**Hand-over after the visit: remote-driven camera robot**

The customer runs a live channel on which viewers take turns driving a small wheeled robot around a room over the internet. They want a telepresence robot with a camera head that pans and tilts, speech both ways, and a friendly face that can show moods. Each one goes to a single club or host who will repair and alter it, so we build to order, about 20 a year. It is a middle-priced product.

**Needs**
- Parked and looking ahead: within 250 mm long and 160 mm wide. Never above 320 mm high, whatever the head does. At most 1.5 kg.
- Lens at least 200 mm above the floor with the head level.
- Pan at least 50° each way; tilt at least 25° down and 40° up.
- At least 0.25 m/s on hard floor and short carpet. It must turn on the spot and cross a 5 mm lead.
- 11.1 V nominal, 10 W on average, 3 hours. The host must be able to renew the energy supply without the picture dropping.
- Someone in the room can stop all motion while the picture stays on. If the link is lost, the wheels stop within 1 s.
- People lean on things: 50 N down on the middle of the head's top, or on the tail, must do no damage. The head may give way.
- Dry indoor use, ordinary house dust.

**Given interfaces**
- The clubs' construction parts: 12.7 mm bore, eight holes on a 19.56 mm circle, outer holes on a 26.94 mm square, cells 38.1 mm apart.
- Their computer: 97 × 64 mm board, four holes on 49 × 58 mm, 5 V.
- Their fisheye camera: 33 mm square board, holes on 28 mm, 15-way flat ribbon.

We have a small workshop with printers, a lathe, a mill and an electronics bench. Outside suppliers offer moulding, casting, sheet work, plastics cutting, circuit boards and hobby components.

# The design

**What the brief comes down to**

The robot weighs little, and a hand weighs more. At 1.5 kg the whole machine presses on the floor with 15 N, while one lean adds 50 N. Leaning sizes the neck and tail. Driving sizes only the motors. At 20 a year no piece can carry a mould, so the shapes must come from sheet, bar and printing.

**1. Two driven wheels and a ball at the tail**

Four driven wheels would be steadier but must scrub sideways to turn. At 1.5 kg, a friction of 0.6 and axles 144.5 mm apart, that takes 0.6 × 14.7 N × 72 mm = 0.64 N m. Four of the chosen motors give only 4 × 0.8 N × 64.5 mm = 0.21 N m at rated torque. Two wheels and a 12 mm ball turn freely.

The wheels are 90 mm across with their middles 129 mm apart. At 75 rpm, unloaded, they give π × 0.09 m × 1.25/s = 0.35 m/s. Rated torque of 0.036 N m on a 45 mm radius gives 0.8 N a wheel. Rolling on carpet takes about 1.5 N in all at 1.5 kg, if resistance is a tenth of the weight. The same motor geared to 60 rpm would be left with about 0.23 m/s there, short of the target.

The ball sits in a 50 mm foot. Its underside is a cone that rises from 2 mm to 7 mm at the rim, so it rides up a 5 mm lead.

Beside the computer's middle, the line from wheel to ball is only 21 mm out, so a hand on a rail, 38 mm out, rolls the robot sideways. An acetal skid under each rear corner catches it. Its foot is 26 mm across and 8 mm above the floor. With one wheel up on a 5 mm lead, the opposite skid sinks by 2.3 mm and still clears the lead.

**2. Flat wheel drives without a bearing of their own**

An N20 gear motor fits in a case 13.2 mm high. The wheel's hub sits directly on the 3 mm shaft. Each case hangs from its shoulder plate on four M3 × 55 screws. Aluminium sleeves pass through the plastic pad and stand on brass inserts, so the screws clamp only metal and don't loosen as plastic creeps.

An outboard bearing would spare the gearbox. I left it out to keep the drive simple and quick to swap, and the check shows why that can't stay.

**3. An open frame on the clubs' hole pattern**

A printed shell would hide the wiring, but also the holes that club parts bolt to. I use 2.28 mm aluminium plates and eight identical 33.5 mm brackets, 6.35 mm thick, with the bore and its ring of eight holes in their faces and threads in their edges. Six build the body and two the sides of the head.

**4. Pan below, tilt above, each driven directly**

- **Pan.** Hanging the neck on the servo's 5.9 mm spline is simplest. But 50 N at the side edge of the roof, 57 mm out, tips the neck with 2.9 N m. So a turned shaft runs in two 6800 bearings, 7 mm between centres. Each takes about 2.9 / 0.007 = 410 N, roughly half its static rating. The servo only turns the shaft, and comes off downward.
- **Tilt.** The servo lies at 43° between the neck's side plates. Upright, its lower ear would run 4 mm into the neck floor. One cheek of the head bolts to a servo wheel, and the other turns on a 685 bearing. A 0.23 kg head with its centre within 60 mm of the axis needs at most 0.14 N m, against 0.33 rated and 1 at stall.

**5. A light head**

Most of the neck is ABS sheet. A roof of 2.5 mm ABS would reach at least 32 MPa with 50 N on its middle, close to what ABS bears. So it is cut from the frame's 2.28 mm aluminium, for 24 g more. The face is printed in ASA, because each eye gives off 9 × 0.18 W = 1.6 W at full white. Nine addressable lamps an eye are enough for moods. Two bent ears carry the hole pattern for small extras.

**6. Two battery banks, one in use**

A single pack would drop the picture at every change. Two banks of three 18650 holders flank the tail, joined through diodes. The host fills the empty bank, then clears the other. One bank holds 3 × 3.7 V × 3 Ah = 33 Wh.

A red switch cuts only the 6 V supply to the four drives. With everything stalled they take 2 × 2 A + 2 × 0.4 A = 4.8 A, from a 5 A converter. The computer, eyes and controller run from a separate 5 V converter.

**7. Leads that cross moving joints**

The camera ribbon, the eyes' lead and the tilt servo's lead are held only at their ends, ties and tapes, with slack loops between. Nothing is tied to the top plate, so with rails, strap, ribbon and plug off, the computer slides out backward on it.

**Making**

- *Milled 6061:* brackets and bearing block.
- *Turned 6061:* hubs, pan shaft and tilt pivot.
- *Laser-cut 5052, 2.28 mm:* belly, shoulder and deck plates, head floor, roof, switch panel; the ears are also bent. Two holes of the belly plate are countersunk for the skids. The decks and the roof are painted black.
- *Laser-cut ABS:* 2.5 mm for the top plate; 6.35 mm for pan plate, neck, platform, rails and motor pads. The cheeks are cut the same way, and their seats milled.
- *Laser-cut foam:* the pad at the computer's front edge.
- *Powder-printed PA12:* motor cases, lids, saddles, wheels and tail leg, with melted-in inserts where screws need a thread.
- *Filament-printed ASA:* the face.
- *Sawn acetal:* four posts.
- *Turned acetal:* two skids.
- *Circuit boards:* one control board and two eye boards, placed and reflowed.
- *Bought:* servos, gear motors, bearings, tyres, holders, cells, switches, speaker, ball castor, plugs and screws.

**Assembly**

1. Fit speaker, tail leg, skids, posts, holders, control board and switch panel to the belly plate. The skids come before the holders, which cover their screws. Plug in their leads while the tail is open.
2. Build each shoulder with its motor, and screw both to the belly.
3. Press the pan bearings into their block. Add shaft, circlip, pan plate, deck plates and servo, and bolt this to the brackets.
4. Build the neck. Cement the servo's side plate to the floor, so that its one screw doesn't carry the torque. The other side comes off for service.
5. Slide in the top plate with the computer, then screw on the rails.
6. Fit cheeks, platform and head floor. Latch the ribbon in the camera, then put on the roof with face and ears.
7. Latch the ribbon in the computer, fit the wheels and put in the cells.

**Check against the brief**

- **Length and width:** met. 215 mm of the 250 from tyre to foot, 141 mm of the 160 over the wheel screws.
- **Height:** met. The ear tips swing on a 108 mm radius about an axis 177.5 mm up, so 286 mm at most, under the 320 allowed.
- **Mass:** not shown. The estimate is 1.19 kg, and screws and wires may bring it to 1.34 kg. During a change, three more cells of 47 g make that 1.48 kg, only 0.02 under the limit. The wheel bearings and front skids come on top, so weight must come out of the frame. To be weighed with all of these.
- **Lens height:** met, 224 mm level against the 200 asked.
- **Pan and tilt:** met. 60° each way, 30° down, 45° up, against 50°, 25° and 40°. Lead slack at the extremes is to be tested.
- **Speed:** not shown on carpet. Unloaded, 75 rpm is 0.35 m/s. Carpet takes 0.75 N × 45 mm = 0.034 N m a wheel, a quarter of the 0.136 at stall. That leaves 75 × 0.75 = 56 rpm, or 0.26 m/s, too close to the 0.25 asked for a guessed resistance. It must be measured on carpet, and if it is higher, the gear motors must be stronger. Against 60 rpm, this ratio costs a fifth of the torque for climbing the lead and for turning on carpet.
- **Turning on the spot:** met by the layout on hard floor. On carpet it takes about 0.045 N m a wheel, above the rated 0.036 and below the 0.136 at stall, and is to be tested.
- **Speech and moods:** provided for by a speaker in the belly, a microphone on the control board and the lamps of the eyes. To be tested.
- **5 mm lead:** to be tested. The foot's rim clears it, but to climb it each wheel needs about 4.2 N × 21 mm = 0.09 N m, above the rated torque and below the 0.136 at stall.
- **Three hours:** 33 Wh / 10 W = 3.3 h with fresh cells. To be tested. Diode loss and ageing together need take only a tenth to use up the margin, so 18650 cells of higher capacity or a date for replacing them must be settled.
- **Renewing energy and stopping motion with the picture on:** provided for by the two banks and the separate drive supply. To be tested.
- **Lost link:** left to the controller's software, which must stop the wheels within 1 s. To be tested.
- **50 N on the head: missed at the wheel shafts.** Each wheel takes 25 N more, 15.8 mm from the gearbox face. With the robot's weight that is about 460 N mm, against the 100 the gearbox is bought for. For this and the tail, each wheel needs its own bearing on the motor case, so that the motor shaft only turns it; the width has 19 mm to spare. A longer hub to run in that bearing, and a drive that leaves the motor shaft some play, are to be worked out. The roof bears the load: a point load at its middle gives at least 32 × (2.5 / 2.28)² = 38 MPa, about a quarter of what its aluminium yields at. With the head tilted down, the load overcomes the servo and can tip the robot onto its nose. A skid ahead of each wheel must catch it, also with the head panned, and clear a 5 mm lead; the reach is to be worked out within the 35 mm of length left.
- **50 N on the tail: missed at the same place,** at about 195 N mm with the hand on the computer's middle, and more further forward. The ball takes some 37 N of its 78. Whether the bare computer board bears the hand is to be tested; if not, it needs a cover that rests on the rails. A hand on a rail, 38 mm out, rolls the robot some 8° sideways, until a rear skid touches the floor. The hand, 112 mm up, is then about 54 mm out, inside the line from wheel to skid, which is at least 64 mm out.
- **Interfaces:** met. Frame and head carry the pattern, and computer and camera have their own holes.
- **Dust:** open. Motors and servos are unsealed. Their life in house dust is to be tested, and shaft seals added if it falls short.
- **Cost:** not costed. Whether it suits a middle price is to be worked out from suppliers' prices for 20 a year.

**Not yet in the model that follows**

- *Hold up release:* wheel bearings, the skids ahead of the wheels, and a frame lightened to make up for their weight.

design.py (build123d, millimetres) builds the pieces and their assembly, and ends with product, the parts list, where each made piece names the folder of its shop programs. Its other words: bodies: what moves as one, the first standing still; joins: how the copies of a body hold; joints: a tree, each at 0 in the pose drawn; holds_by: the pair that keeps a setting, or hand, or load; rolls: how it runs on the floor; cables: drawn only; order: each copy with the way it comes from, and how far; show: about six seconds of the product at work; along: threaded on before the wire is fixed; slings: cloth or cord fast to two bodies; yearly: how many are made in a year; spec: the ratings, loads, sizes and flows of such a product; drives: what moves each axis; tools: tool points with their payload. Part 1 of 3:

FILE: design.py
"""A two-wheeled camera robot with a pan and tilt head. It faces -y; +x is its left."""
import math

from build123d import *


# Hole pattern shared by plates and brackets
CELL = 38.1
BORE = 12.7
RING = 19.56
PATTERN_HOLE = 3.6
CORNER = 13.47  # outer holes, from the bore
NEAR = CELL / 2 - CORNER

# Stock
ALU = 2.28
THIN = 2.5
THICK = 6.35

M3 = 3
CLEAR, SMALL_CLEAR = 3.4, 2.9
SINK = 6.8
HEADS = {1.6: 3, 2: 4, 2.5: 5, 3: 5.5}
NUT = {2.5: (5, 2), 3: (5.5, 2.4)}  # across flats, height
LOCK_NUT_H = {2.5: 2.75, 3: 4}
SQUARE_NUT, SQUARE_NUT_H = 6.35, 3.2
INSERT_D, INSERT_L, LONG_INSERT_L, INSERT_HOLE = 4, 4, 6, 6
M2, SMALL_INSERT_D, SMALL_INSERT_L, SMALL_INSERT_HOLE = 2, 3, 3, 3.8
GRIP = 0.04  # interference at plugs and tags
SLIP, CUT_PLAY = 0.03, 0.3  # play on turned journals, and in cut or printed holes
PRESS, PLASTIC_PRESS = 0.02, 0.05  # interference of a bearing in aluminium and in ABS
SHIELD_DEPTH = 0.3  # of a bearing's shields, below its rings
WASHER_D, WASHER_T, SPRING_WASHER_D, SPRING_WASHER_T = 7, 0.5, 6.2, 0.8

# Square bracket
BRACKET = 33.5
NOTCH_R = 3
END_NOTCH, END_NOTCH_DEPTH = 19, 3
SIDE_NOTCH, SIDE_NOTCH_DEPTH = 15, 2.6
EDGE_BREAK, LEAD_IN = 0.3, 0.5
EDGE_TAP = 7.5  # full depth of a tapped hole in an edge

# Wheels
WHEEL_D, WHEEL_W, WHEEL_X = 90, 10, 59.5
AXLE_Y, AXLE_Z = 4.5, WHEEL_D / 2
RIM_D, RIM_BORE = 84, 76
BEAD_W, BEAD_H, TYRE_STRETCH = 3, 1, 0.9  # the tyre's bead in the rim; its bore is 2 % under the rim
TREADS, TREAD_W, TREAD_DEPTH = 180, 0.7, 0.5
SPOKES, SPOKE_W, SPOKE_T, SPOKE_SLOT, SLOT_FROM, SLOT_TO = 6, 6.6, 4, 2.6, 14, 35
NAVE_D, NAVE_T, NAVE_LOBE, SPOKE_FILLET = 17, 6.5, 7.8, 2.5
NAVE_HOLE, NAVE_RING = 2, 12.7
HUB_D, HUB_T = 25.4, 3
HUB_BOSS, HUB_BOSS_L = 12, 5.7
HUB_PILOT, HUB_PILOT_L, HUB_BORE, HUB_DRILL = 6, 2, 3.03, 2.7
GRUB_ANGLE = 135
LEFT_SPOKE, RIGHT_SPOKE = 8, 52

# N20 gear motor
MOTOR_W, MOTOR_H, MOTOR_GEARS, MOTOR_CAN, MOTOR_BACK = 12, 10, 9, 15, 1
MOTOR_SHAFT, MOTOR_FLAT, MOTOR_SHAFT_L, MOTOR_BOSS = 3, 2.5, 10, 4
MOTOR_TAGS, MOTOR_TAG_L, MOTOR_THREADS, MOTOR_PLATE = 8, 3, 9, 1.5
MOTOR_SCREW, MOTOR_SCREW_L = 1.6, 3

# Motor case and its hanger
CASE_X, CASE_L, CASE_W, CASE_H, CASE_WALL, LID_T = 50.3, 30.7, 27, 13.2, 1.6, 2
CASE_SCREWS = 19.6
WIRE_NOTCH, WIRE_NOTCH_W = 4.4, 11
SADDLE_L, SADDLE_W, SADDLE_T, SADDLE_FLOOR, SADDLE_NOTCH = 22.5, 28.5, 6.5, 2, 6.4
RODS_X, RODS_Y, ROD_L, ROD_HOLE = 15, 12, 55, 3.2
SLEEVE_D, SLEEVE_BARE, UPPER_SLEEVE_L, SLEEVE_HEX = 4.5, 15, 25.4, (4.75, 6)
SLEEVE_L, SLEEVE_SOCKET, PAD_HOLE = 23, 4.7, SLEEVE_D - 0.03  # the lower sleeves are pressed through the pad, so that the screws clamp only metal
PAD, PAD_TONGUE = (23, 20), (20.5, 29)
MOTOR_X = CASE_X - CASE_WALL
SADDLE_Z = AXLE_Z + CASE_H / 2
PAD_Z = SADDLE_Z + SADDLE_T + SLEEVE_BARE
HUB_STOP = MOTOR_X + MOTOR_SHAFT_L - WHEEL_X  # the shaft's tip, from the hub's face

# Shoulders and deck
SHOULDER_Z = PAD_Z + THICK
SLEEVE_Z = SHOULDER_Z - SLEEVE_L
SHOULDER_BACK = 31
LOWER_Y = CELL - CORNER
BRACKET_Z = SHOULDER_Z + ALU
DECK_Z = BRACKET_Z + BRACKET
DECK_IN, DECK_STRIP, DECK_STEP = 9, 10.5, 30
PAN_PLATE_Z = DECK_Z + ALU
PAN_PLATE_BACK, PAN_BOLT_Y = 54, 44
RIBBON_NOTCH = (20, 5)  # in the back of the pan plate

# Standard servo with a 25-tooth spline
SERVO_L, SERVO_W, SERVO_UP, SERVO_DOWN, SERVO_AXIS = 40.4, 20, 10, 26.7, 10.1
SERVO_EARS, SERVO_EAR_T, SERVO_HOLES_L, SERVO_HOLES_W, SERVO_HOLE = 54.5, 2.5, 49.5, 10, 4.4
SERVO_COLLAR, SERVO_COLLAR_H, SERVO_LEAD = 13, 1.6, 4
SPLINE, SPLINE_ROOT, SPLINE_TEETH, SPLINE_H, SPLINE_PLAY, SPLINE_TAP = 5.9, 5.3, 25, 3.8, 0.03, 4.8
SERVO_MID = SERVO_AXIS - SERVO_L / 2
SPLINE_TOP = SERVO_UP + SERVO_COLLAR_H + SPLINE_H
SERVO_HOLES = [(SERVO_MID + i * SERVO_HOLES_L / 2, j * SERVO_HOLES_W / 2) for i in (-1, 1) for j in (-1, 1)]

# Pan joint
PAN_Y, PAN = CELL / 2, -7
STANDOFF_D, STANDOFF_L = 6, 16
PAN_SERVO_Z = PAN_PLATE_Z - STANDOFF_L - SERVO_EAR_T
PAN_SERVO_HOLES = [(y, PAN_Y + x) for x, y in SERVO_HOLES]
BLOCK_Z = PAN_PLATE_Z + THICK
BLOCK, BLOCK_D, BLOCK_EAR, BLOCK_EAR_T, BLOCK_FILLET, BLOCK_LIP = 34, 27, 10.5, 4, 3, 17
PAN_BEARING = (10, 12.9, 19, 5, 16.6)  # two 6800: bore, inner ring, outside, width, shield
PAN_SEAT, LIP_T, BLOCK_SPIGOT = PAN_BEARING[2] - PRESS, 2, 22
BLOCK_DOWN = 2 * PAN_BEARING[3] + LIP_T - THICK
PAN_BEARING_ZS = [BLOCK_Z + THICK - PAN_BEARING[3], BLOCK_Z - BLOCK_DOWN]
FLANGE_D, FLANGE_T, SHAFT_COLLAR, SPIGOT_L = 26, 5.5, 12.5, 2
GROOVE_D, GROOVE_W, GROOVE_EDGE = 9.6, 1.1, 1  # for a DIN 471 circlip 10 x 1
CLIP_T, CLIP_W, CLIP_LUG, CLIP_GAP, CLIP_HOLE = 1, 1.8, 3.3, 2.4, 1.5
SHAFT_END_Z = PAN_BEARING_ZS[1] - GROOVE_W - GROOVE_EDGE
STUB_D, STUB_FLAT, STUB_L, STUB_HEAD, STUB_HEAD_L, STUB_SOCKET = 6, 5.5, 21, 9, 5, 4  # servo shaft on the spline
STUB_BORE, PAN_GRUB_L = STUB_D + SLIP, 8

# Neck
NECK_FLOOR_Z, NECK_L, NECK_SKIRT = 138, 50.8, 2.8
TAB_W, TAB_Y, TAB_PLAY = 10, 13, 0.2
TILT_Z, NOD = 177.5, 6
NECK_R, SERVO_LEAN = 22, 43
NOSE, CREASE, CHIN = (-37.5, -16.5), (-21, -0.5), -30  # from the tilt axis
NAPE, NAPE_FOOT = (14, -22.5), -34.5
NECK_WINDOW = [(-9, -28.5), (10, -28.5), (1.5, -19)]
TILT_BEARING = (5, 7.1, 11, 5, 9.4)  # 685
TILT_SEAT, TILT_LIP, TILT_LIP_T = TILT_BEARING[2] - PLASTIC_PRESS, 9.6, THICK - TILT_BEARING[3]
PIVOT_D, PIVOT_COLLAR, PIVOT_COLLAR_L = 10, 6.5, 2
PIVOT_PILOT, PIVOT_PILOT_L, PILOT_HOLE_L = 5, 2.5, 3

# Cheeks and platform
CHEEK_R, CHEEK_TOP, CHEEK_WAIST, CHEEK_FLARE = 23, 24.4, (18, 12.8), 17.3
CHEEK_X = CELL - NEAR
CHEEK_IN = CHEEK_X - THICK / 2
NECK_HALF = CHEEK_IN - SPLINE_TOP + SERVO_EAR_T  # so that the left cheek seats on the end of the spline
HORN_RING, HORN_HOLES = 30, 8
HORN_D, HORN_T, HORN_HUB, HORN_HUB_L, HORN_BOSS_L = 35, 2.5, 9, 3.4, 1.5
HORN_RECESS = (HORN_HUB + 0.1, HORN_BOSS_L)
CHEEK_TAP = 8.1
PLATFORM_W, PLATFORM_WINDOW = 54, (40, 24)
HEAD_BACK = 5
HEAD_UP = CHEEK_TOP + THICK + ALU
CHEEK_SCREWS = (HEAD_BACK - CORNER, HEAD_BACK + CORNER)

# Head; heights are from the top of its floor
HEAD_W = 3 * CELL
SIDE_X = CELL + CORNER
ROOF_TOP = BRACKET + ALU
FACE_W, FACE_H, FACE_T, FACE_R, FACE_Y = 120.4, 41, 5.8, 4.5, -61
BROW_L, BROW_T = 22.5, 3
FACE_SCREWS = [(i * x, -CELL - NEAR) for i in (-1, 1) for x in (CELL - CORNER, SIDE_X)]
BROW_NUT_D, BROW_NUT_L = 7, 12
EYE_X, EYE_Z, EYE_MOUTH, EYE_WINDOW, EYE_NOTCH = 38.4, 13.4, 31, 26.4, (35, 11)
LED_PITCH, LED_SIZE, LED_H = 9, 5, 1.6
EYE_BOARD = (40, 28, 1)
EYE_SCREWS, EYE_PLUG_X = (35, 21), 15.8
EYE_SEAT = FACE_T - EYE_BOARD[2]
LENS_MOUTH, LENS_HOLE, LENS_CONE, SEAM_X, SEAM = 36, 30, 4, 20, (0.7, 0.4)
LENS_D, LENS_L, LENS_RING, GLASS_D, GLASS_RISE = 28.5, 8.5, 26, 24, 3
CAMERA, CAMERA_HOLES, CAMERA_SEAT, CAMERA_BOSS, PCB = 32, 28, 20, 6.4, 1.6
EAR_X, EAR_ANGLE, EAR_FOOT, EAR_KNEE, EAR_BORE, EAR_L = 2 * CORNER, 45, 4.5, 7, 20.5, 39
EAR_BAND, EAR_BAND_W, BAND_T = 35, 4, 0.7
EAR_SCREWS = [i * x for i in (-1, 1) for x in (CORNER, EAR_X + NEAR)]
CARD, CARD_Y = (88.9, 50.8, 0.4), -15.1
ROOF_BANDS, ROOF_BAND_W, ROOF_BAND_T = (-35, 6.5), 5, 0.6

# Tail
BELLY_TOP = SHOULDER_Z - BRACKET
BELLY_Z = BELLY_TOP - ALU
BELLY_BACK = 137
BELLY_BAY = 57
HOLDER_L, HOLDER_W, HOLDER_H, HOLDER_FLOOR, HOLDER_END, HOLDER_SIDE = 77.7, 20.9, 21.3, 2.2, 2.2, 10.5
HOLDER_TIP, HOLDER_WINDOW, HOLDER_HATCH, HOLDER_SCREWS, HOLDER_VENTS = 16.5, (11, 11), (26, 11), 55.6, 67
HOLDER_X, HOLDER_Y, HOLDER_PITCH = 42.5, 99.3, 21.2  # the left bank is empty; the right one holds the cells
HOLDER_ZS = [BELLY_TOP + (k + 0.5) * HOLDER_PITCH for k in range(3)]
CELL_D, CELL_L, CELL_UP = 18.4, 68, 13  # protected 18650
STRAP_Y, STRAP_W, STRAP_T, STRAP_NOTCH = 3 * CELL, 10, 1, (3, 12)  # round the cells
CONTACT_W, CONTACT_T, CONTACT_TAG, CONTACT_Z, WINDOW_Z = 6.5, 0.4, 2, 7.5, 9
POST_W, POST_D, POST_H, POST_OFFSET, POST_TAP = 9.5, 12.7, 57.15, 3, 10
POST_X = HOLDER_X - POST_W / 2
POST_YS = (HOLDER_Y - HOLDER_SCREWS / 2 - POST_OFFSET, HOLDER_Y + HOLDER_SCREWS / 2 + POST_OFFSET)
POST_ENDS = [(i * POST_X, y) for i in (-1, 1) for y in (POST_YS[0] - POST_OFFSET, POST_YS[1] + POST_OFFSET)]
TOP_Z = BELLY_TOP + POST_H
TOP_X, TOP_FRONT, TOP_BACK = HOLDER_X - CUT_PLAY, 25, 146
TOP_BAY = (26, 49)  # width and back edge
RAIL_W, RAIL_FRONT, RAIL_HOLES = 9, 60, 9
RAIL_PITCH = (POST_ENDS[1][1] - POST_ENDS[0][1]) / (RAIL_HOLES - 2)
RAIL_SCREWS = [(0, k * RAIL_PITCH) for k in (0, RAIL_HOLES - 2)]
FOAM_T, FOAM_BACK = 6, 59.5
COMPUTER_W, COMPUTER_L, COMPUTER_Y, COMPUTER_HOLES, COMPUTER_HOLES_Y = 64, 97, 101.5, (49, 58), 107
HEADER, HEADER_NOTCH = (7, 134), (26, 30)  # under the computer, in a notch of the top that is open to the back
COMPUTER_PINHOLES = [(20, 58), (28.5, 56.5)]
MODULE, MODULE_W, MODULE_L, MODULE_H, MODULE_CORNER, SHIELD_L, SHIELD_H = (3.5, 70), 34, 49, 3, 4, 27, 4.5  # placed by the middle of its front edge
COMPUTER_Z = TOP_Z + THIN + FOAM_T
COMPUTER_SCREWS = [(i * COMPUTER_HOLES[0] / 2, COMPUTER_HOLES_Y + j * COMPUTER_HOLES[1] / 2) for i in (-1, 1) for j in (-1, 1)]

# Control board, upright across the front posts
BOARD_W, BOARD_H, BOARD_Z = 84, 50, 76
BOARD_Y = POST_YS[0] - POST_D / 2
BOARD_SCREW_ZS = [BELLY_TOP + k * HOLDER_PITCH for k in (1, 2)]
PLUG_ROW = 19.5
XH, PH, VH = (2.5, 5.8, 7, 4.9, 2), (2, 4.5, 6, 3.9, 2), (3.96, 9.7, 11, 5.84, 5.5)  # JST: pitch, width, height, length beyond the pitches, and the plug's grip
PLUG_KINDS = {"Bank": (2, VH), "Switch": (4, VH), "Two pin": (2, XH), "Three pin": (3, XH), "Four pin": (4, XH), "Seven pin": (7, XH), "Eye": (3, PH)}
SOCKETS = {  # kind, x and y on the board, side; only circuits with the same pins share a kind
    "right bank": ("Bank", -29, -18.5, "front"), "left bank": ("Bank", 29, -18.5, "front"), "switches": ("Switch", -23, -1.5, "back"),
    "right motor": ("Two pin", -11, -PLUG_ROW, "front"), "left motor": ("Two pin", 11, -PLUG_ROW, "front"),
    "pan servo": ("Three pin", 0, -PLUG_ROW, "front"), "tilt servo": ("Three pin", 28, PLUG_ROW, "front"), "eyes": ("Eye", -28, PLUG_ROW, "front"),
    "speaker": ("Four pin", 16, PLUG_ROW, "back"), "computer": ("Seven pin", -12.5, PLUG_ROW, "back")}
VH_HOLE, VH_OFFSET, VH_BOSS, VH_BOSS_AT = 1.7, 0.35, 1.45, (-1.5, 3.4)  # pins, off the socket's middle; its boss, from the first pin
MIC, MIC_D, MIC_H = (-26, 11), 6, 2.2

# Speaker in the belly
SPEAKER_Y, SPEAKER_W, SPEAKER_CUT, SPEAKER_HOLES, SPEAKER_RIM, SPEAKER_DEEP = 97, 40, 37, 33, 0.8, 18
SPEAKER_SCREWS = [(i * SPEAKER_HOLES / 2, SPEAKER_Y + j * SPEAKER_HOLES / 2) for j in (1, -1) for i in (-1, 1)]  # the last one grounds the frame
TAG_D, TAG_T, TAG_W, TAG_BEND, TAG_TAIL = 5.5, 0.3, 3, 4.5, 7.5

# Switch panel on the back of the right rear post, with the red stop for the drives above the main switch
PANEL_Y, PANEL_LEFT, PANEL_ZS = POST_YS[1] + POST_D / 2, -3, (49, 98.5)
SWITCH_X, MAIN_Z, STOP_Z, SWITCH_THROW = -18, 60, 85, 20
MAIN_RIM, MAIN_CUT, MAIN_DEEP, MAIN_TABS = (21, 15, 2), (19.2, 13), 12.5, [(0, 0), (7, 0)]
STOP_RIM, STOP_CUT, STOP_DEEP, STOP_BALL, STOP_TABS = (23, 2), 20, 14, 16.6, [(0, -3.5), (0, 3.5)]
SWITCH_TAB, SWITCH_BARB = (4.8, 0.8, 7.5), 0.6

# Tail leg and ball castor
FOOT_Y, FOOT_D, FOOT_RIM, FOOT_H = 149, 50, 1.5, 19
FOOT_LIFT, FOOT_RISE = 2, 7  # the underside is a cone, which rides up over sills and leads
FOOT_BOSS, LEG_Y, LEG_W, LEG_D, LEG_SCREWS = 26, 130, 24, 14, 15
BALL_D, CASTOR_CUP, CASTOR_UP, CASTOR_OUT, CASTOR_RIM = 12, 18, 9.5, 6.5, 22

# Skids under the rear corners, which catch the tail when a hand rolls it sideways
SKID_D, SKID_T, SKID_STEM, SKID_LIFT = 26, 4, 12, 8  # clear of a 5 mm lead, also with one wheel on it
SKIDS = [(i * (HOLDER_X + CORNER), 3 * CELL + CORNER) for i in (-1, 1)]  # in outer holes of the pattern

RIBBON_W, RIBBON_T = 16, 0.3
WIRE, SUPPLY_WIRE = 1.2, 2

# Relief for the leads that cross the neck
TIE_W, TIE_T, TIE_SPAN, TIE_LOOP, TIE_HEAD = 2.5, 1, 4.4, 3.7, (5, 4.7, 3.6)
TIE_HOLES = TIE_SPAN + TIE_W
DECK_TIE, DECK_TIE_TAIL = (CELL / 2 + WIRE - TIE_SPAN / 2, 50), 2.5
DECK_TIE_HOLE = (DECK_TIE[0] - TIE_HOLES / 2, DECK_TIE[1])
HEAD_TIE, BELLY_TIE = (-42, -14), (-(CELL + TIE_SPAN) / 2, CELL + NEAR)
GROMMET_X, GROMMET_HOLE, GROMMET_BORE, GROMMET_D, GROMMET_GROOVE, GROMMET_H = -45, 14, 10, 18, 2, 6  # a PH plug passes through it
TAPE_L, TAPE_T, TAPE_Y, COMPUTER_TAPE_Y = 8, 1, -14, 58

LOW = (Align.CENTER, Align.CENTER, Align.MIN)
HIGH = (Align.CENTER, Align.CENTER, Align.MAX)
SIDES = (1, -1)


def frame(origin, z, x):
    return Location(Plane(origin=origin, x_dir=x, z_dir=z))


def polar(r, angle):
    return r * math.cos(math.radians(angle)), r * math.sin(math.radians(angle))


def grid(w, h, x=0, y=0):
    return [(x + i * w / 2, y + j * h / 2) for i in (-1, 1) for j in (-1, 1)]


NECK = Pos(0, PAN_Y, 0) * Rot(0, 0, PAN)
TILT = NECK * Pos(0, 0, TILT_Z) * Rot(NOD, 0, 0)
HEAD = TILT * Pos(0, HEAD_BACK, HEAD_UP)
FACE = HEAD * frame((0, FACE_Y, EYE_Z), (0, 1, 0), (-1, 0, 0))
EYES = [HEAD * frame((i * EYE_X, FACE_Y + FACE_T, EYE_Z), (0, -1, 0), (1, 0, 0)) for i in SIDES]
BOARD = frame((0, BOARD_Y, BOARD_Z), (0, -1, 0), (1, 0, 0))
PAN_SERVO = Pos(0, PAN_Y, PAN_SERVO_Z) * Rot(0, 0, 90)
TILT_SERVO = NECK * frame((NECK_HALF - SERVO_EAR_T, 0, TILT_Z), (1, 0, 0), (0, *polar(1, SERVO_LEAN)))
EAR_LEG = Pos(0, EAR_KNEE, ALU) * Rot(EAR_ANGLE, 0, 0)
FLIP = Rot(180, 0, 0)


# ---- Sketches that several pieces share

def cell_holes(x=0, y=0):
    """One cell of the hole pattern, as (x, y, diameter)."""
    ring = [polar(RING / 2, 45 * k) for k in range(8)]
    outer = grid(2 * CORNER, 2 * CORNER) + grid(2 * CORNER, 2 * NEAR) + grid(2 * NEAR, 2 * CORNER)
    return [(x, y, BORE)] + [(x + u, y + v, PATTERN_HOLE) for u, v in ring + outer]


def perforation(cells, fixings=()):
    """The fixing holes, and those holes of the pattern that leave a web beside them."""
    free = [h for c in cells for h in cell_holes(*c) if all(math.dist(h[:2], f[:2]) > (h[2] + f[2]) / 2 + ALU for f in fixings)]
    with BuildSketch(mode=Mode.PRIVATE) as holes:
        for d in sorted({h[2] for h in [*free, *fixings]}):
            with Locations(*[h[:2] for h in [*free, *fixings] if h[2] == d]):
                Circle(d / 2)
    return holes.sketch


def spline_points(play=0):
    """The 25-tooth servo spline."""
    return [polar(((SPLINE_ROOT if k % 2 else SPLINE) + play) / 2, 180 * k / SPLINE_TEETH) for k in range(2 * SPLINE_TEETH)]


def bracket_outline():
    with BuildSketch(mode=Mode.PRIVATE) as outline:
        Rectangle(BRACKET, BRACKET)
        with GridLocations(1, BRACKET + 4 * NOTCH_R - 2 * END_NOTCH_DEPTH, 1, 2):
            RectangleRounded(END_NOTCH, 4 * NOTCH_R, NOTCH_R, mode=Mode.SUBTRACT)
        with GridLocations(BRACKET + 4 * NOTCH_R - 2 * SIDE_NOTCH_DEPTH, 1, 2, 1):
            RectangleRounded(4 * NOTCH_R, SIDE_NOTCH, NOTCH_R, mode=Mode.SUBTRACT)
    return outline.sketch


def block_outline():
    with BuildSketch(mode=Mode.PRIVATE) as outline:
        Circle(BLOCK_D / 2)
        with GridLocations(BLOCK - BLOCK_EAR, BLOCK - BLOCK_EAR, 2, 2):
            RectangleRounded(BLOCK_EAR, BLOCK_EAR, 0.5)
        fillet([v for v in outline.vertices() if abs(math.hypot(v.X, v.Y) - BLOCK_D / 2) < 0.01], BLOCK_FILLET)
    return outline.sketch


def neck_side_outline():
    """About the tilt axis; x points to the back."""
    floor = NECK_FLOOR_Z - TILT_Z
    foot = floor - NECK_SKIRT
    with BuildSketch(mode=Mode.PRIVATE) as outline:
        Polygon((-NECK_L / 2, foot), (NECK_L / 2, foot), (NECK_L / 2, NAPE_FOOT), NAPE, (NAPE[0], 0), CREASE, NOSE, (-NECK_L / 2, CHIN), align=None)
        fillet(outline.vertices().filter_by(lambda v: v.Y < NOSE[1] + 0.1), 3)
        Circle(NECK_R)
        with BuildSketch(mode=Mode.SUBTRACT) as window:
            Polygon(*NECK_WINDOW, align=None)
            fillet(window.vertices(), 1.5)
        with Locations((-TAB_Y, floor + THICK / 2), (TAB_Y, floor + THICK / 2)):
            Rectangle(TAB_W + TAB_PLAY, THICK + TAB_PLAY, mode=Mode.SUBTRACT)
    return outline.sketch


def cheek_outline():
    half = [CHEEK_WAIST, (CHEEK_R, CHEEK_FLARE), (CHEEK_R, CHEEK_TOP)]
    with BuildSketch(mode=Mode.PRIVATE) as outline:
        Polygon(*half, *[(-x, y) for x, y in half[::-1]], align=None)
        fillet(outline.vertices().filter_by(lambda v: abs(v.Y - CHEEK_FLARE) < 0.01), 3)
        Circle(CHEEK_R)
    return outline.sketch


NECK_SERVO_HOLES = [tuple(Vector(x, y).rotate(Axis.Z, SERVO_LEAN))[:2] for x, y in SERVO_HOLES]
NECK_FLOOR_SCREW = (0, NECK_FLOOR_Z + THICK / 2 - TILT_Z)
FLANGE_HOLES = [polar(RING / 2, 45 + 90 * k) for k in range(4)]
BLOCK_SCREWS = grid(2 * CORNER, 2 * CORNER, 0, PAN_Y)
HORN_TAPS = [polar(HORN_RING / 2, 90 + (k - 0.5) * 360 / HORN_HOLES) for k in range(HORN_HOLES)]
HORN_SCREWS = HORN_TAPS[:2]
DECK_SCREWS = [(CELL - CORNER, -CORNER), (SIDE_X, -CORNER), (CELL - CORNER, CORNER)]
PAN_BOLTS = [(i * CORNER, y) for i in SIDES for y in (-CORNER, PAN_BOLT_Y)]
LOWER_SCREWS = [(i * (CELL + j * CORNER), LOWER_Y) for i in SIDES for j in SIDES]


# ---- Frame

def make_bracket():
    with BuildPart() as bracket:
        extrude(bracket_outline(), amount=THICK)
        Hole(BORE / 2, 2 * THICK)
        with PolarLocations(RING / 2, 8):
            Hole(PATTERN_HOLE / 2, 2 * THICK)
        faces = bracket.faces().filter_by(Plane.XY)
        chamfer([e for f in faces for w in f.inner_wires() for e in w.edges()], EDGE_BREAK)
        with Locations(*[frame((i * CORNER, j * BRACKET / 2, THICK / 2), (0, j, 0), (1, 0, 0)) for i in SIDES for j in SIDES]):
            Cylinder(M3 / 2, EDGE_TAP, align=HIGH, mode=Mode.SUBTRACT)
    return bracket.part


def make_shoulder_plate():
    fixings = [(x, y, ROD_HOLE) for x, y in grid(RODS_X, RODS_Y)] + [(i * CORNER, LOWER_Y, PATTERN_HOLE) for i in SIDES]
    with BuildPart() as plate:
        with BuildSketch():
            with Locations((0, (SHOULDER_BACK - CELL / 2) / 2)):
                RectangleRounded(CELL, SHOULDER_BACK + CELL / 2, 1)
            add(perforation([(0, 0)], fixings), mode=Mode.SUBTRACT)
        extrude(amount=ALU)
    return plate.part


def make_deck_plate():
    """The left one; turned over, it is the right one."""
    edge, strip = CELL / 2, DECK_STRIP - CELL / 2
    with BuildPart() as plate:
        with BuildSketch() as outline:
            Polygon((DECK_IN, -edge), (3 * edge, -edge), (3 * edge, strip), (DECK_STEP, strip), (DECK_STEP, edge), (edge, edge), (edge, PAN_PLATE_BACK), (DECK_IN, PAN_PLATE_BACK), align=None)
            fillet(outline.vertices(), 3)
            with Locations(*DECK_SCREWS, *PAN_BOLTS[:2], DECK_TIE_HOLE):
                Circle(PATTERN_HOLE / 2, mode=Mode.SUBTRACT)
        extrude(amount=ALU)
    return plate.part


def make_belly_plate():
    screws = LOWER_SCREWS + POST_ENDS + SPEAKER_SCREWS + [(i * LEG_SCREWS / 2, LEG_Y) for i in SIDES]
    fixings = [(x, y, PATTERN_HOLE) for x, y in screws] + [(0, SPEAKER_Y, SPEAKER_CUT)]
    edge = CELL / 2
    half = [(edge, BELLY_BAY), (edge, edge), (3 * edge, edge), (3 * edge, BELLY_BAY), (HOLDER_X + edge, BELLY_BAY), (HOLDER_X + edge, BELLY_BACK)]
    cells = [(i * x, k * CELL) for i in SIDES for k, x in ((1, CELL), (2, HOLDER_X), (3, HOLDER_X))]
    with BuildPart() as plate:
        with BuildSketch() as outline:
            Polygon(*half, *[(-x, y) for x, y in half[::-1]], align=None)
            fillet(outline.vertices(), 1.5)
            add(perforation(cells, fixings), mode=Mode.SUBTRACT)
        extrude(amount=ALU)
        with Locations(*[(x, y, ALU) for x, y in SKIDS]):
            CounterSinkHole(PATTERN_HOLE / 2, SINK / 2, counter_sink_angle=90)  # under the cell holders
    return plate.part


def make_post():
    """Carries three cell holders and one edge of the control board"""
    with BuildPart() as post:
        Box(POST_W, POST_D, POST_H, align=LOW)
        with Locations(Pos(0, -POST_OFFSET, POST_H), Pos(0, -POST_OFFSET, 0) * FLIP):
            Cylinder(M3 / 2, POST_TAP, align=HIGH, mode=Mode.SUBTRACT)
        with Locations(*[Location((0, POST_OFFSET, z - BELLY_TOP), (0, 90, 0)) for z in HOLDER_ZS]):
            Cylinder(M3 / 2, POST_W, mode=Mode.SUBTRACT)
        with Locations(*[Location((0, 0, z - BELLY_TOP), (90, 0, 0)) for z in BOARD_SCREW_ZS]):
            Cylinder(M3 / 2, POST_D, mode=Mode.SUBTRACT)
    return post.part


def make_switch_panel():
    """x is the robot's, and y its height"""
    with BuildPart() as panel:
        with BuildSketch():
            with Locations(((PANEL_LEFT - TOP_X) / 2, sum(PANEL_ZS) / 2)):
                RectangleRounded(PANEL_LEFT + TOP_X, PANEL_ZS[1] - PANEL_ZS[0], 3)
            with Locations(*[(-POST_X, z) for z in BOARD_SCREW_ZS]):
                Circle(CLEAR / 2, mode=Mode.SUBTRACT)
            with Locations((SWITCH_X, MAIN_Z)):
                Rectangle(*MAIN_CUT, mode=Mode.SUBTRACT)
            with Locations((SWITCH_X, STOP_Z)):
                Circle(STOP_CUT / 2, mode=Mode.SUBTRACT)
        extrude(amount=ALU)
    return panel.part


def top_outline(back):
    """The tail's top, with a bay in front for the pan servo and the cables."""
    out, bay = TOP_X, TOP_BAY[0] / 2
    with BuildSketch(mode=Mode.PRIVATE) as outline:
        Polygon((bay, TOP_FRONT), (out, TOP_FRONT), (out, back), (-out, back), (-out, TOP_FRONT), (-bay, TOP_FRONT), (-bay, TOP_BAY[1]), (bay, TOP_BAY[1]), align=None)
        fillet(outline.vertices(), 2)
    return outline.sketch


def make_top_plate():
    with BuildPart() as plate:
        extrude(top_outline(TOP_BACK), amount=THIN)
        with Locations(*POST_ENDS):
            Hole(PATTERN_HOLE / 2, 2 * THIN)
        with Locations(*COMPUTER_SCREWS):
            Hole(SMALL_CLEAR / 2, 2 * THIN)
        with BuildSketch():
            with Locations((HEADER[0], TOP_BACK)):
                RectangleRounded(HEADER_NOTCH[0], 2 * HEADER_NOTCH[1], 3)
            with Locations(*[(i * TOP_X, STRAP_Y) for i in SIDES]):
                RectangleRounded(*STRAP_NOTCH, 0.5)
        extrude(amount=THIN, mode=Mode.SUBTRACT)
    return plate.part


def make_foam_pad():
    with BuildPart() as pad:
        extrude(top_outline(FOAM_BACK), amount=FOAM_T)
    return pad.part


def make_rail():
    """Guards an edge of the computer; its first hole is the origin."""
    first = POST_ENDS[0][1]
    with BuildPart() as rail:
        with BuildSketch():
            with Locations((0, (RAIL_FRONT + TOP_BACK) / 2 - first)):
                RectangleRounded(RAIL_W, TOP_BACK - RAIL_FRONT, 1)
            with Locations(*[(i * RAIL_W / 2, STRAP_Y - first) for i in SIDES]):
                RectangleRounded(*STRAP_NOTCH, 0.5, mode=Mode.SUBTRACT)  # for the strap
        extrude(amount=THICK)
        with Locations(*[(0, k * RAIL_PITCH, THICK) for k in range(RAIL_HOLES)]):
            Hole(CLEAR / 2)
        with Locations(*[(x, y, THICK) for x, y in RAIL_SCREWS]):
            CounterSinkHole(CLEAR / 2, SINK / 2, counter_sink_angle=90)
    return rail.part


def make_tail_leg():
    recess = CASTOR_RIM / 2 + 0.4
    with BuildPart() as leg:
        with BuildSketch(Plane.XY.offset(FOOT_H - 6)):
            with Locations((0, FOOT_Y)):
                RectangleRounded(LEG_W - 8, LEG_D + 2, 4)
        with BuildSketch(Plane.XY.offset(BELLY_Z - INSERT_HOLE - 2)):
            with Locations((0, LEG_Y)):
                RectangleRounded(LEG_W, LEG_D, 4)
        loft()
        extrude(leg.faces().sort_by(Axis.Z)[-1], amount=INSERT_HOLE + 2)
        with BuildSketch(Plane.YZ) as foot:
            with Locations((FOOT_Y, 0)):
                Polygon((0, FOOT_LIFT), (recess, FOOT_LIFT), (FOOT_D / 2, FOOT_RISE), (FOOT_D / 2, FOOT_RISE + FOOT_RIM), (FOOT_BOSS / 2, FOOT_RISE + 2 * FOOT_RIM),
                        (FOOT_BOSS / 2, FOOT_H), (0, FOOT_H), align=None)
            fillet(foot.vertices().filter_by(lambda v: v.X > FOOT_Y + 1 and v.Y > FOOT_RISE + FOOT_RIM + 1), 2.5)
            fillet(foot.vertices().group_by(Axis.X)[-1], FOOT_RIM / 2)
        revolve(axis=Axis((0, FOOT_Y, 0), (0, 0, 1)))
        with Locations((0, FOOT_Y, 0)):
            Cylinder(recess, CASTOR_OUT, align=LOW, mode=Mode.SUBTRACT)
            with BuildPart(mode=Mode.PRIVATE) as seat:
                Cylinder(CASTOR_CUP / 2 + 0.1, CASTOR_OUT + CASTOR_UP + 0.2, align=LOW)
                fillet(seat.edges().group_by(Axis.Z)[-1], 2)
            add(seat.part, mode=Mode.SUBTRACT)
        with Locations(*[(i * LEG_SCREWS / 2, LEG_Y, BELLY_Z) for i in SIDES]):
            Hole(INSERT_D / 2, INSERT_HOLE)
    return leg.part


def make_skid():
    """Hangs from z = 0."""
    length = BELLY_Z - SKID_LIFT
    with BuildPart() as skid:
        Cylinder(SKID_STEM / 2, length - SKID_T, align=HIGH)
        with Locations((0, 0, -length)):
            Cylinder(SKID_D / 2, SKID_T, align=LOW)
        chamfer(skid.edges().group_by(Axis.Z)[0], 1)
        Cylinder(M3 / 2, POST_TAP, align=HIGH, mode=Mode.SUBTRACT)
    return skid.part


# ---- Wheel drives

def make_motor_case():
    """The motor's axis is z, with the outer face at z = 0; y points up."""
    with BuildPart() as case:
        with BuildSketch():
            RectangleRounded(CASE_W, CASE_H, 0.8)
        extrude(amount=-CASE_L)
        with Locations((0, 0, -CASE_WALL)):
            Box(MOTOR_W + CUT_PLAY, MOTOR_H + CUT_PLAY, CASE_L, align=HIGH, mode=Mode.SUBTRACT)
        Hole(MOTOR_BOSS / 2 + 0.2, CASE_WALL)
        with GridLocations(MOTOR_THREADS, 1, 2, 1):
            CounterSinkHole(MOTOR_SCREW / 2 + 0.1, HEADS[MOTOR_SCREW] / 2, CASE_WALL, counter_sink_angle=90)  # for the N20's face screws
        with Locations((0, CASE_H / 2, -CASE_L)):
            Box(WIRE_NOTCH_W, CASE_H, 2 * WIRE_NOTCH, mode=Mode.SUBTRACT)
        with Locations(*[Pos(i * CASE_SCREWS / 2, 0, -CASE_L) * FLIP for i in SIDES], *[Location((i * CASE_SCREWS / 2, CASE_H / 2, CELL - CASE_X), (-90, 0, 0)) for i in SIDES]):
            Cylinder(INSERT_D / 2, INSERT_HOLE, align=HIGH, mode=Mode.SUBTRACT)
    return case.part


def make_motor_lid():
    with BuildPart() as lid:
        with BuildSketch():
            RectangleRounded(CASE_W, CASE_H, 0.8)
            with GridLocations(CASE_SCREWS, 1, 2, 1):
                Circle(CLEAR / 2, mode=Mode.SUBTRACT)
        extrude(amount=-LID_T)
    return lid.part


def make_saddle():
    with BuildPart() as saddle:
        with BuildSketch():
            with Locations((0, AXLE_Y)):
                RectangleRounded(SADDLE_L, SADDLE_W, 1.5)
        extrude(amount=SADDLE_T)
        with Locations(*[(x, y, SADDLE_T) for x, y in grid(RODS_X, RODS_Y)]):
            CounterBoreHole(INSERT_D / 2, SLEEVE_SOCKET / 2, SADDLE_Z + SADDLE_T - SLEEVE_Z)  # the sleeves stand on the inserts
        chamfer([e for w in saddle.faces().sort_by(Axis.Z)[-1].inner_wires() for e in w.edges()], EDGE_BREAK)
        with BuildSketch(Plane.XY.offset(SADDLE_FLOOR)):
            with Locations(*[(0, AXLE_Y + i * (CASE_SCREWS + SADDLE_NOTCH) / 2) for i in SIDES]):
                SlotCenterToCenter(SADDLE_NOTCH, SADDLE_NOTCH, rotation=90)
        extrude(amount=SADDLE_T, mode=Mode.SUBTRACT)
        with Locations(*[(0, AXLE_Y + i * CASE_SCREWS / 2, SADDLE_FLOOR) for i in SIDES]):
            Hole(CLEAR / 2)
    return saddle.part


def make_motor_pad():
    with BuildPart() as pad:
        with BuildSketch():
            RectangleRounded(*PAD, 1)
            RectangleRounded(*PAD_TONGUE, 1.5)
        extrude(amount=THICK)
        with Locations(*[(x, y, THICK) for x, y in grid(RODS_X, RODS_Y)]):
            CounterSinkHole(PAD_HOLE / 2, PAD_HOLE / 2 + EDGE_BREAK, counter_sink_angle=90)
    return pad.part


def make_hub():
    """The wheel lies on z = 0, and the motor shaft's tip stops at the end of the reamed bore."""
    with BuildPart() as hub:
        Cylinder(HUB_D / 2, HUB_T, align=HIGH)
        Cylinder(HUB_BOSS / 2, HUB_T + HUB_BOSS_L, align=HIGH)
        Cylinder(HUB_PILOT / 2, HUB_PILOT_L, align=LOW)
        Cylinder(HUB_DRILL / 2, 2 * HUB_D, mode=Mode.SUBTRACT)
        with Locations((0, 0, HUB_STOP)):
            Cylinder(HUB_BORE / 2, HUB_D, align=HIGH, mode=Mode.SUBTRACT)
        ends = hub.faces().filter_by(Plane.XY).sort_by(Axis.Z)
        chamfer([*ends[0].edges(), *ends[-1].outer_wire().edges()], EDGE_BREAK)
        with GridLocations(RING, 1, 2, 1):
            Hole(M3 / 2)
        with Locations((0, RING / 2), (0, -RING / 2), *FLANGE_HOLES):
            Hole(CLEAR / 2)
        with Locations(frame((0, 0, -HUB_T - HUB_BOSS_L / 2), (*polar(1, GRUB_ANGLE), 0), (0, 0, 1))):
            Cylinder(M3 / 2, HUB_BOSS, align=LOW, mode=Mode.SUBTRACT)
    return hub.part


def make_wheel():
    with BuildPart() as wheel:
        with BuildSketch(Plane.XY.offset(NAVE_T)) as web:
            Circle(RIM_BORE / 2 + 1)
            Circle(RIM_BORE / 2, mode=Mode.SUBTRACT)
            with PolarLocations(RIM_BORE / 4 + 0.2, SPOKES):
                Rectangle(RIM_BORE / 2, SPOKE_W)
            fillet(web.vertices().filter_by(lambda v: abs(math.hypot(v.X, v.Y) - RIM_BORE / 2) < 0.01), SPOKE_FILLET)
            with PolarLocations((SLOT_FROM + SLOT_TO) / 2, SPOKES):
                SlotOverall(SLOT_TO - SLOT_FROM, SPOKE_SLOT, mode=Mode.SUBTRACT)
        extrude(amount=-SPOKE_T)
        Cylinder(NAVE_D / 2, NAVE_T, align=LOW)
        with PolarLocations(RING / 2, 4):
            Cylinder(NAVE_LOBE / 2, NAVE_T, align=LOW)
            Hole(CLEAR / 2, NAVE_T)
        with BuildSketch(Plane.XZ):
            with Locations(((RIM_D + RIM_BORE) / 4, WHEEL_W / 2)):
                RectangleRounded((RIM_D - RIM_BORE) / 2, WHEEL_W, 0.6)
            with Locations((RIM_D / 2, WHEEL_W / 2)):
                Rectangle(2 * BEAD_H, BEAD_W, mode=Mode.SUBTRACT)
        revolve(axis=Axis.Z)
        Cylinder(HUB_PILOT / 2 + 1, NAVE_T + 1.5, align=LOW)
        Cylinder((HUB_PILOT + CUT_PLAY) / 2, HUB_PILOT_L + 0.5, align=LOW, mode=Mode.SUBTRACT)
        Hole(MOTOR_SHAFT / 2, 2 * WHEEL_W)
        with PolarLocations(NAVE_RING / 2, 4, 45):
            Hole(NAVE_HOLE / 2, 2 * WHEEL_W)
    return wheel.part


def make_tyre():
    with BuildPart() as tyre:
        with BuildSketch(Plane.XZ) as section:
            with Locations(((WHEEL_D + RIM_D) / 4, WHEEL_W / 2)):
                Rectangle((WHEEL_D - RIM_D) / 2, WHEEL_W)
            fillet(section.vertices().group_by(Axis.X)[-1], 1.5)
            with Locations((RIM_D / 2, WHEEL_W / 2)):
                Rectangle(2 * TYRE_STRETCH, WHEEL_W - 1.2)
                Rectangle(2 * (BEAD_H + TYRE_STRETCH), BEAD_W)
        revolve(axis=Axis.Z)
        with PolarLocations(WHEEL_D / 2, TREADS):
            Box(2 * TREAD_DEPTH, TREAD_W, WHEEL_W, align=LOW, mode=Mode.SUBTRACT)
    return tyre.part


def make_gear_motor():
    end = -MOTOR_GEARS - MOTOR_CAN
    with BuildPart() as motor:
        Box(MOTOR_W, MOTOR_H, MOTOR_PLATE, align=HIGH)
        with Locations((0, 0, 1 - MOTOR_GEARS)):
            Box(MOTOR_W, MOTOR_H, 1, align=HIGH)
            with Locations((-1.8, -1.8, -0.2)):
                Cylinder(2.9, 3.2, align=LOW)  # a middle gear
        with Locations(*[(i * (MOTOR_W / 2 - 1.1), i * (1.1 - MOTOR_H / 2), -0.5) for i in SIDES]):
            Cylinder(1, MOTOR_GEARS - 1, align=HIGH)
        Cylinder(MOTOR_BOSS / 2, 0.8, align=LOW)
        Cylinder(MOTOR_SHAFT / 2 + 0.03, 4, mode=Mode.SUBTRACT)
        with GridLocations(MOTOR_THREADS, 1, 2, 1):
            Cylinder(MOTOR_SCREW / 2, 4, mode=Mode.SUBTRACT)
        with BuildSketch(Plane.XY.offset(-MOTOR_GEARS)):
            Circle(MOTOR_W / 2)
            Rectangle(2 * MOTOR_W, MOTOR_H, mode=Mode.INTERSECT)
        extrude(amount=-MOTOR_CAN)
        with Locations((0, 0, end)):
            Cylinder(2.5, MOTOR_BACK, align=HIGH)
            with GridLocations(MOTOR_TAGS, 1, 2, 1):
                Box(0.4, 1.8, MOTOR_TAG_L, align=HIGH)
    return motor.part


def make_motor_shaft():
    """With the last gear; the flat faces +y."""
    with BuildPart() as shaft:
        with Locations((0, 0, MOTOR_SHAFT_L)):
            Cylinder(MOTOR_SHAFT / 2, MOTOR_SHAFT_L + 4.5, align=HIGH)
        with Locations((0, MOTOR_FLAT, MOTOR_SHAFT_L)):
            Box(MOTOR_SHAFT, MOTOR_SHAFT, MOTOR_SHAFT_L - 1, align=HIGH, mode=Mode.SUBTRACT)
        with BuildSketch(Plane.XY.offset(-4.5)):
            Circle(3.3)
            with PolarLocations(3.5, 22):
                Rectangle(0.9, 0.5)
        extrude(amount=2.8)
    return shaft.part


# ---- Pan joint

def make_pan_plate():
    with BuildPart() as plate:
        with BuildSketch() as outline:
            with Locations((0, (PAN_PLATE_BACK - CELL / 2) / 2)):
                RectangleRounded(CELL, PAN_PLATE_BACK + CELL / 2, 3)
            with Locations((0, PAN_PLATE_BACK)):
                RectangleRounded(RIBBON_NOTCH[0], 2 * RIBBON_NOTCH[1], 2, mode=Mode.SUBTRACT)
            fillet(outline.vertices().group_by(Axis.Y)[-1].filter_by_position(Axis.X, -RIBBON_NOTCH[0] / 2, RIBBON_NOTCH[0] / 2), 2)
            with Locations((0, PAN_Y)):
                Circle((BLOCK_SPIGOT + CUT_PLAY) / 2, mode=Mode.SUBTRACT)
            with Locations(*BLOCK_SCREWS):
                Circle(INSERT_D / 2, mode=Mode.SUBTRACT)
            with Locations(*PAN_BOLTS, *PAN_SERVO_HOLES[:2]):
                Circle(CLEAR / 2, mode=Mode.SUBTRACT)
            with Locations(DECK_TIE_HOLE):
                Circle(PATTERN_HOLE / 2, mode=Mode.SUBTRACT)
        extrude(amount=THICK)
        with Locations(*[(x, y, THICK) for x, y in PAN_SERVO_HOLES[2:]]):
            CounterSinkHole(CLEAR / 2, SINK / 2, counter_sink_angle=90)  # under the bearing block
    return plate.part


def make_bearing_block():
    """Stands on z = 0. A bearing lies on each side of the lip, the lower one in a spigot that locates in the pan plate"""
    with BuildPart() as block:
        extrude(block_outline(), amount=BLOCK_EAR_T)
        Cylinder(BLOCK_D / 2, THICK, align=LOW)
        Cylinder(BLOCK_SPIGOT / 2, BLOCK_DOWN, align=HIGH)
        with Locations(Pos(0, 0, THICK), Pos(0, 0, -BLOCK_DOWN) * FLIP):
            CounterBoreHole(BLOCK_LIP / 2, PAN_SEAT / 2, PAN_BEARING[3])
        with GridLocations(2 * CORNER, 2 * CORNER, 2, 2):
            Hole(CLEAR / 2)
        ends = block.faces().filter_by(Plane.XY).sort_by(Axis.Z)
        chamfer([*ends[0].edges(), *ends[-1].inner_wires()[0].edges()], EDGE_BREAK)
    return block.part


SHAFT_L = NECK_FLOOR_Z - SHAFT_END_Z
SHAFT_SEAT = NECK_FLOOR_Z - BLOCK_Z - THICK
JOURNAL_D, SPIGOT_D = PAN_BEARING[0] - SLIP, BORE - CUT_PLAY


def make_pan_shaft():
    """The neck's floor lies on z = 0. Collar and circlip hold it in both bearings; the servo shaft in its bore only turns it"""
    with BuildPart() as shaft:
        Cylinder(SPIGOT_D / 2, SPIGOT_L, align=LOW)
        Cylinder(FLANGE_D / 2, FLANGE_T, align=HIGH)
        Cylinder(SHAFT_COLLAR / 2, SHAFT_SEAT, align=HIGH)
        Cylinder(JOURNAL_D / 2, SHAFT_L, align=HIGH)
        chamfer(shaft.edges().group_by(Axis.Z)[-1], LEAD_IN)
        Hole(STUB_BORE / 2)
        chamfer(shaft.edges().group_by(Axis.Z)[0], EDGE_BREAK)
        with BuildSketch(Plane.XY.offset(GROOVE_EDGE - SHAFT_L)):
            Circle(SHAFT_COLLAR / 2)
            Circle(GROOVE_D / 2, mode=Mode.SUBTRACT)
        extrude(amount=GROOVE_W, mode=Mode.SUBTRACT)
        with Locations(*FLANGE_HOLES):
            Hole(M3 / 2)
        with Locations(Location((0, 0, -FLANGE_T / 2), (-90, 0, 0))):
            Cylinder(M3 / 2, FLANGE_D, align=LOW, mode=Mode.SUBTRACT)
    return shaft.part


def make_servo_shaft():
    """A D shaft with its flat toward +y, on a head that slides on the 25-tooth servo spline"""
    with BuildPart() as shaft:
        Cylinder(STUB_D / 2, STUB_L, align=LOW)
        chamfer(shaft.edges().group_by(Axis.Z)[-1], EDGE_BREAK)
        with Locations((0, STUB_FLAT, 2)):
            Box(STUB_D, STUB_D, STUB_L, align=LOW, mode=Mode.SUBTRACT)
        Cylinder(STUB_HEAD / 2, STUB_HEAD_L, align=HIGH)
        with BuildSketch(Plane.XY.offset(-STUB_HEAD_L)):
            Polygon(*spline_points(SPLINE_PLAY), align=None)
        extrude(amount=STUB_SOCKET, mode=Mode.SUBTRACT)
        with Locations(Pos(0, 0, -STUB_HEAD_L) * FLIP):
            CounterSinkHole(SPLINE_ROOT / 2 - 0.1, SPLINE / 2 + EDGE_BREAK, STUB_SOCKET, counter_sink_angle=90)
    return shaft.part


def make_servo_case():
    """The underside of the ears lies on z = 0, and the output turns about z."""
    with BuildPart() as case:
        with BuildSketch(Plane.XY.offset(-SERVO_DOWN)):
            with Locations((SERVO_MID, 0)):
                RectangleRounded(SERVO_L, SERVO_W, 1)
        extrude(amount=SERVO_DOWN + SERVO_UP)
        with BuildSketch(Plane.XY.offset(-3), Plane.XY.offset(3.5 - SERVO_DOWN)):  # seams of lid and floor
            with Locations((SERVO_MID, 0)):
                Rectangle(SERVO_L + 1, SERVO_W + 1)
                RectangleRounded(SERVO_L - 0.5, SERVO_W - 0.5, 0.75, mode=Mode.SUBTRACT)
        extrude(amount=0.3, mode=Mode.SUBTRACT)
        with BuildSketch():
            with Locations((SERVO_MID, 0)):
                RectangleRounded(SERVO_EARS, SERVO_W, 1.6)
            with Locations(*SERVO_HOLES):
                Circle(SERVO_HOLE / 2, mode=Mode.SUBTRACT)
        extrude(amount=SERVO_EAR_T)
        with BuildSketch(Plane.XY.offset(SERVO_UP)):
            Circle(SERVO_COLLAR / 2)
            with Locations((-8, 0)):
                Circle(5)
        extrude(amount=SERVO_COLLAR_H)
        with Locations((0, 0, SERVO_UP + SERVO_COLLAR_H)):
            Hole(SPLINE / 2 + 0.05, 4)
        with Locations((SERVO_AXIS, 0, SERVO_LEAD - SERVO_DOWN)):
            Box(3, 3 * WIRE + 2, WIRE + 1.5)  # the lead's grommet
    return case.part


def make_servo_output():
    with BuildPart() as output:
        with BuildSketch(Plane.XY.offset(SPLINE_TOP)):
            Polygon(*spline_points(), align=None)
        extrude(amount=-SPLINE_H)
        with Locations((0, 0, SPLINE_TOP - SPLINE_H)):
            Cylinder(SPLINE / 2, 4, align=HIGH)
        with Locations((0, 0, SPLINE_TOP)):
            Hole(M3 / 2, SPLINE_TAP)
    return output.part


def make_servo_horn():
    """A wheel for the 25-tooth servo spline, which ends under the boss at z = 0"""
    with BuildPart() as horn:
        with BuildSketch():
            Circle(HORN_D / 2)
            with Locations(*HORN_TAPS):
                Circle(M3 / 2, mode=Mode.SUBTRACT)
        extrude(amount=-HORN_T)
        with Locations((0, 0, HORN_BOSS_L)):
            Cylinder(HORN_HUB / 2, HORN_BOSS_L + HORN_HUB_L, align=HIGH)
        chamfer(horn.edges().group_by(Axis.Z)[-1], EDGE_BREAK)
        with BuildSketch():
            Polygon(*spline_points(SPLINE_PLAY), align=None)
        extrude(amount=-HORN_HUB_L, mode=Mode.SUBTRACT)
        with Locations(Pos(0, 0, -HORN_HUB_L) * FLIP):
            CounterSinkHole(CLEAR / 2, SPLINE / 2 + EDGE_BREAK, counter_sink_angle=90)
    return horn.part


# ---- Neck and tilt joint

def make_neck_floor():
    with BuildPart() as floor:
        with BuildSketch():
            Rectangle(2 * NECK_HALF, NECK_L - 2)
            with GridLocations(1, 2 * TAB_Y, 1, 2):
                Rectangle(2 * (NECK_HALF + THICK), TAB_W)
            Circle(BORE / 2, mode=Mode.SUBTRACT)
            with Locations(*FLANGE_HOLES):
                Circle(CLEAR / 2, mode=Mode.SUBTRACT)
        extrude(amount=THICK)
        with Locations(*[Location((i * NECK_HALF, 0, THICK / 2), (0, i * 90, 0)) for i in SIDES]):
            Cylinder(M3 / 2, NECK_HALF, align=HIGH, mode=Mode.SUBTRACT)
    return floor.part


def make_servo_side():
    with BuildPart() as side:
        with BuildSketch():
            add(neck_side_outline())
            with Locations(polar(SERVO_MID, SERVO_LEAN)):
                RectangleRounded(SERVO_L + 0.5, SERVO_W + 0.5, 1, rotation=SERVO_LEAN, mode=Mode.SUBTRACT)
            with Locations(NECK_FLOOR_SCREW, *NECK_SERVO_HOLES):
                Circle(CLEAR / 2, mode=Mode.SUBTRACT)
        extrude(amount=THICK)
    return side.part


def make_pivot_side():
    with BuildPart() as side:
        with BuildSketch():
            add(neck_side_outline())
            with Locations((0, 0), NECK_FLOOR_SCREW, *NECK_SERVO_HOLES):
                Circle(CLEAR / 2, mode=Mode.SUBTRACT)
        extrude(amount=THICK)
        Cylinder(PIVOT_PILOT / 2, PILOT_HOLE_L, align=LOW, mode=Mode.SUBTRACT)  # locates the pivot
        with Locations((0, 0, PILOT_HOLE_L)):
            Cone(PIVOT_PILOT / 2, 0, 0.3 * PIVOT_PILOT, align=LOW, mode=Mode.SUBTRACT)
    return side.part


PIVOT_SEAT = CHEEK_IN + TILT_LIP_T - NECK_HALF - THICK
PIVOT_L, PIVOT_JOURNAL = PIVOT_SEAT + TILT_BEARING[3] - 0.2, TILT_BEARING[0] - SLIP

def make_pivot():
    """Carries the right cheek's bearing"""
    with BuildPart() as pivot:
        Cylinder(PIVOT_D / 2, PIVOT_SEAT - PIVOT_COLLAR_L, align=LOW)
        Cylinder(PIVOT_COLLAR / 2, PIVOT_SEAT, align=LOW)
        Cylinder(PIVOT_JOURNAL / 2, PIVOT_L, align=LOW)
        Cylinder((PIVOT_PILOT - SLIP) / 2, PIVOT_PILOT_L, align=HIGH)
        chamfer([*pivot.edges().group_by(Axis.Z)[0], *pivot.edges().group_by(Axis.Z)[-1]], EDGE_BREAK)
        Hole(M3 / 2, 2 * PIVOT_L)
    return pivot.part


def make_horn_cheek():
    with BuildPart() as cheek:
        extrude(cheek_outline(), amount=THICK)
        with Locations(FLIP):
            CounterBoreHole(CLEAR / 2, HORN_RECESS[0] / 2, HORN_RECESS[1])  # for the horn's boss
        with Locations(*[(x, y, THICK) for x, y in HORN_SCREWS]):
            CounterSinkHole(CLEAR / 2, SINK / 2, counter_sink_angle=90)
        with Locations(*[Location((x, CHEEK_TOP, THICK / 2), (-90, 0, 0)) for x in CHEEK_SCREWS]):
            Cylinder(M3 / 2, CHEEK_TAP, align=HIGH, mode=Mode.SUBTRACT)
    return cheek.part


def make_bearing_cheek():
    """The inner face lies on z = 0, and x points forward. The bearing is pressed in from outside, up to the lip"""
    with BuildPart() as cheek:
        extrude(cheek_outline(), amount=THICK)
        with Locations((0, 0, THICK)):
            CounterBoreHole(TILT_LIP / 2, TILT_SEAT / 2, TILT_BEARING[3])
        chamfer(cheek.faces().sort_by(Axis.Z)[-1].inner_wires()[0].edges(), LEAD_IN)
        with Locations(*[Location((-x, CHEEK_TOP, THICK / 2), (-90, 0, 0)) for x in CHEEK_SCREWS]):
            Cylinder(M3 / 2, CHEEK_TAP, align=HIGH, mode=Mode.SUBTRACT)
    return cheek.part


def make_platform():
    with BuildPart() as platform:
        with BuildSketch():
            RectangleRounded(2 * CHEEK_X + THICK, PLATFORM_W, 1.5)
            RectangleRounded(*PLATFORM_WINDOW, 5, mode=Mode.SUBTRACT)
            with Locations(*[(i * CHEEK_X, y) for i in SIDES for y in CHEEK_SCREWS]):
                Circle(CLEAR / 2, mode=Mode.SUBTRACT)
        extrude(amount=THICK)
    return platform.part


# ---- Head

def make_head_floor():
    fixings = [(GROMMET_X, 0, GROMMET_HOLE), *[(HEAD_TIE[0] + i * TIE_HOLES / 2, HEAD_TIE[1], PATTERN_HOLE) for i in SIDES]]  # for the eyes' lead
    with BuildPart() as floor:
        with BuildSketch():
            RectangleRounded(HEAD_W, CELL, 1)
            add(perforation([(i * CELL, 0) for i in (-1, 0, 1)], fixings), mode=Mode.SUBTRACT)
        extrude(amount=ALU)
    return floor.part


def make_roof():
    with BuildPart() as roof:
        with BuildSketch():
            with Locations((0, -CELL / 2)):
                RectangleRounded(HEAD_W, 2 * CELL, 3)
            add(perforation([(i * CELL, y) for i in (-1, 0, 1) for y in (0, -CELL)]), mode=Mode.SUBTRACT)
        extrude(amount=ALU)
    return roof.part


EAR_SETBACK = ALU * math.tan(math.radians(EAR_ANGLE / 2))
EAR_FOOT_HOLES = [-CORNER, -NEAR, NEAR, CORNER]


def make_ear():
    """The foot lies on z = 0, with its row of holes along x."""
    knee = Vector(EAR_KNEE - EAR_SETBACK, 2 * ALU)
    along, across = Vector(polar(1, EAR_ANGLE)), Vector(polar(1, EAR_ANGLE - 90))
    tip = knee + along * (EAR_L - EAR_SETBACK)
    with BuildPart() as ear:
        with BuildSketch(Plane.YZ):
            with BuildLine():
                Polyline((knee.X, ALU), (-EAR_FOOT, ALU), (-EAR_FOOT, 0), (knee.X, 0))
                CenterArc(knee, 2 * ALU, -90, EAR_ANGLE)
                Polyline(knee + across * 2 * ALU, tip + across * 2 * ALU, tip + across * ALU, knee + across * ALU)
                CenterArc(knee, ALU, -90, EAR_ANGLE)
            make_face()
        extrude(amount=CELL / 2, both=True)
        with Locations(*[(x, 0, ALU) for x in EAR_FOOT_HOLES]):
            Hole(PATTERN_HOLE / 2, ALU)
        with BuildSketch(Plane(EAR_LEG)):
            add(perforation([(0, EAR_BORE)]))
        extrude(amount=-ALU, mode=Mode.SUBTRACT)
    return ear.part
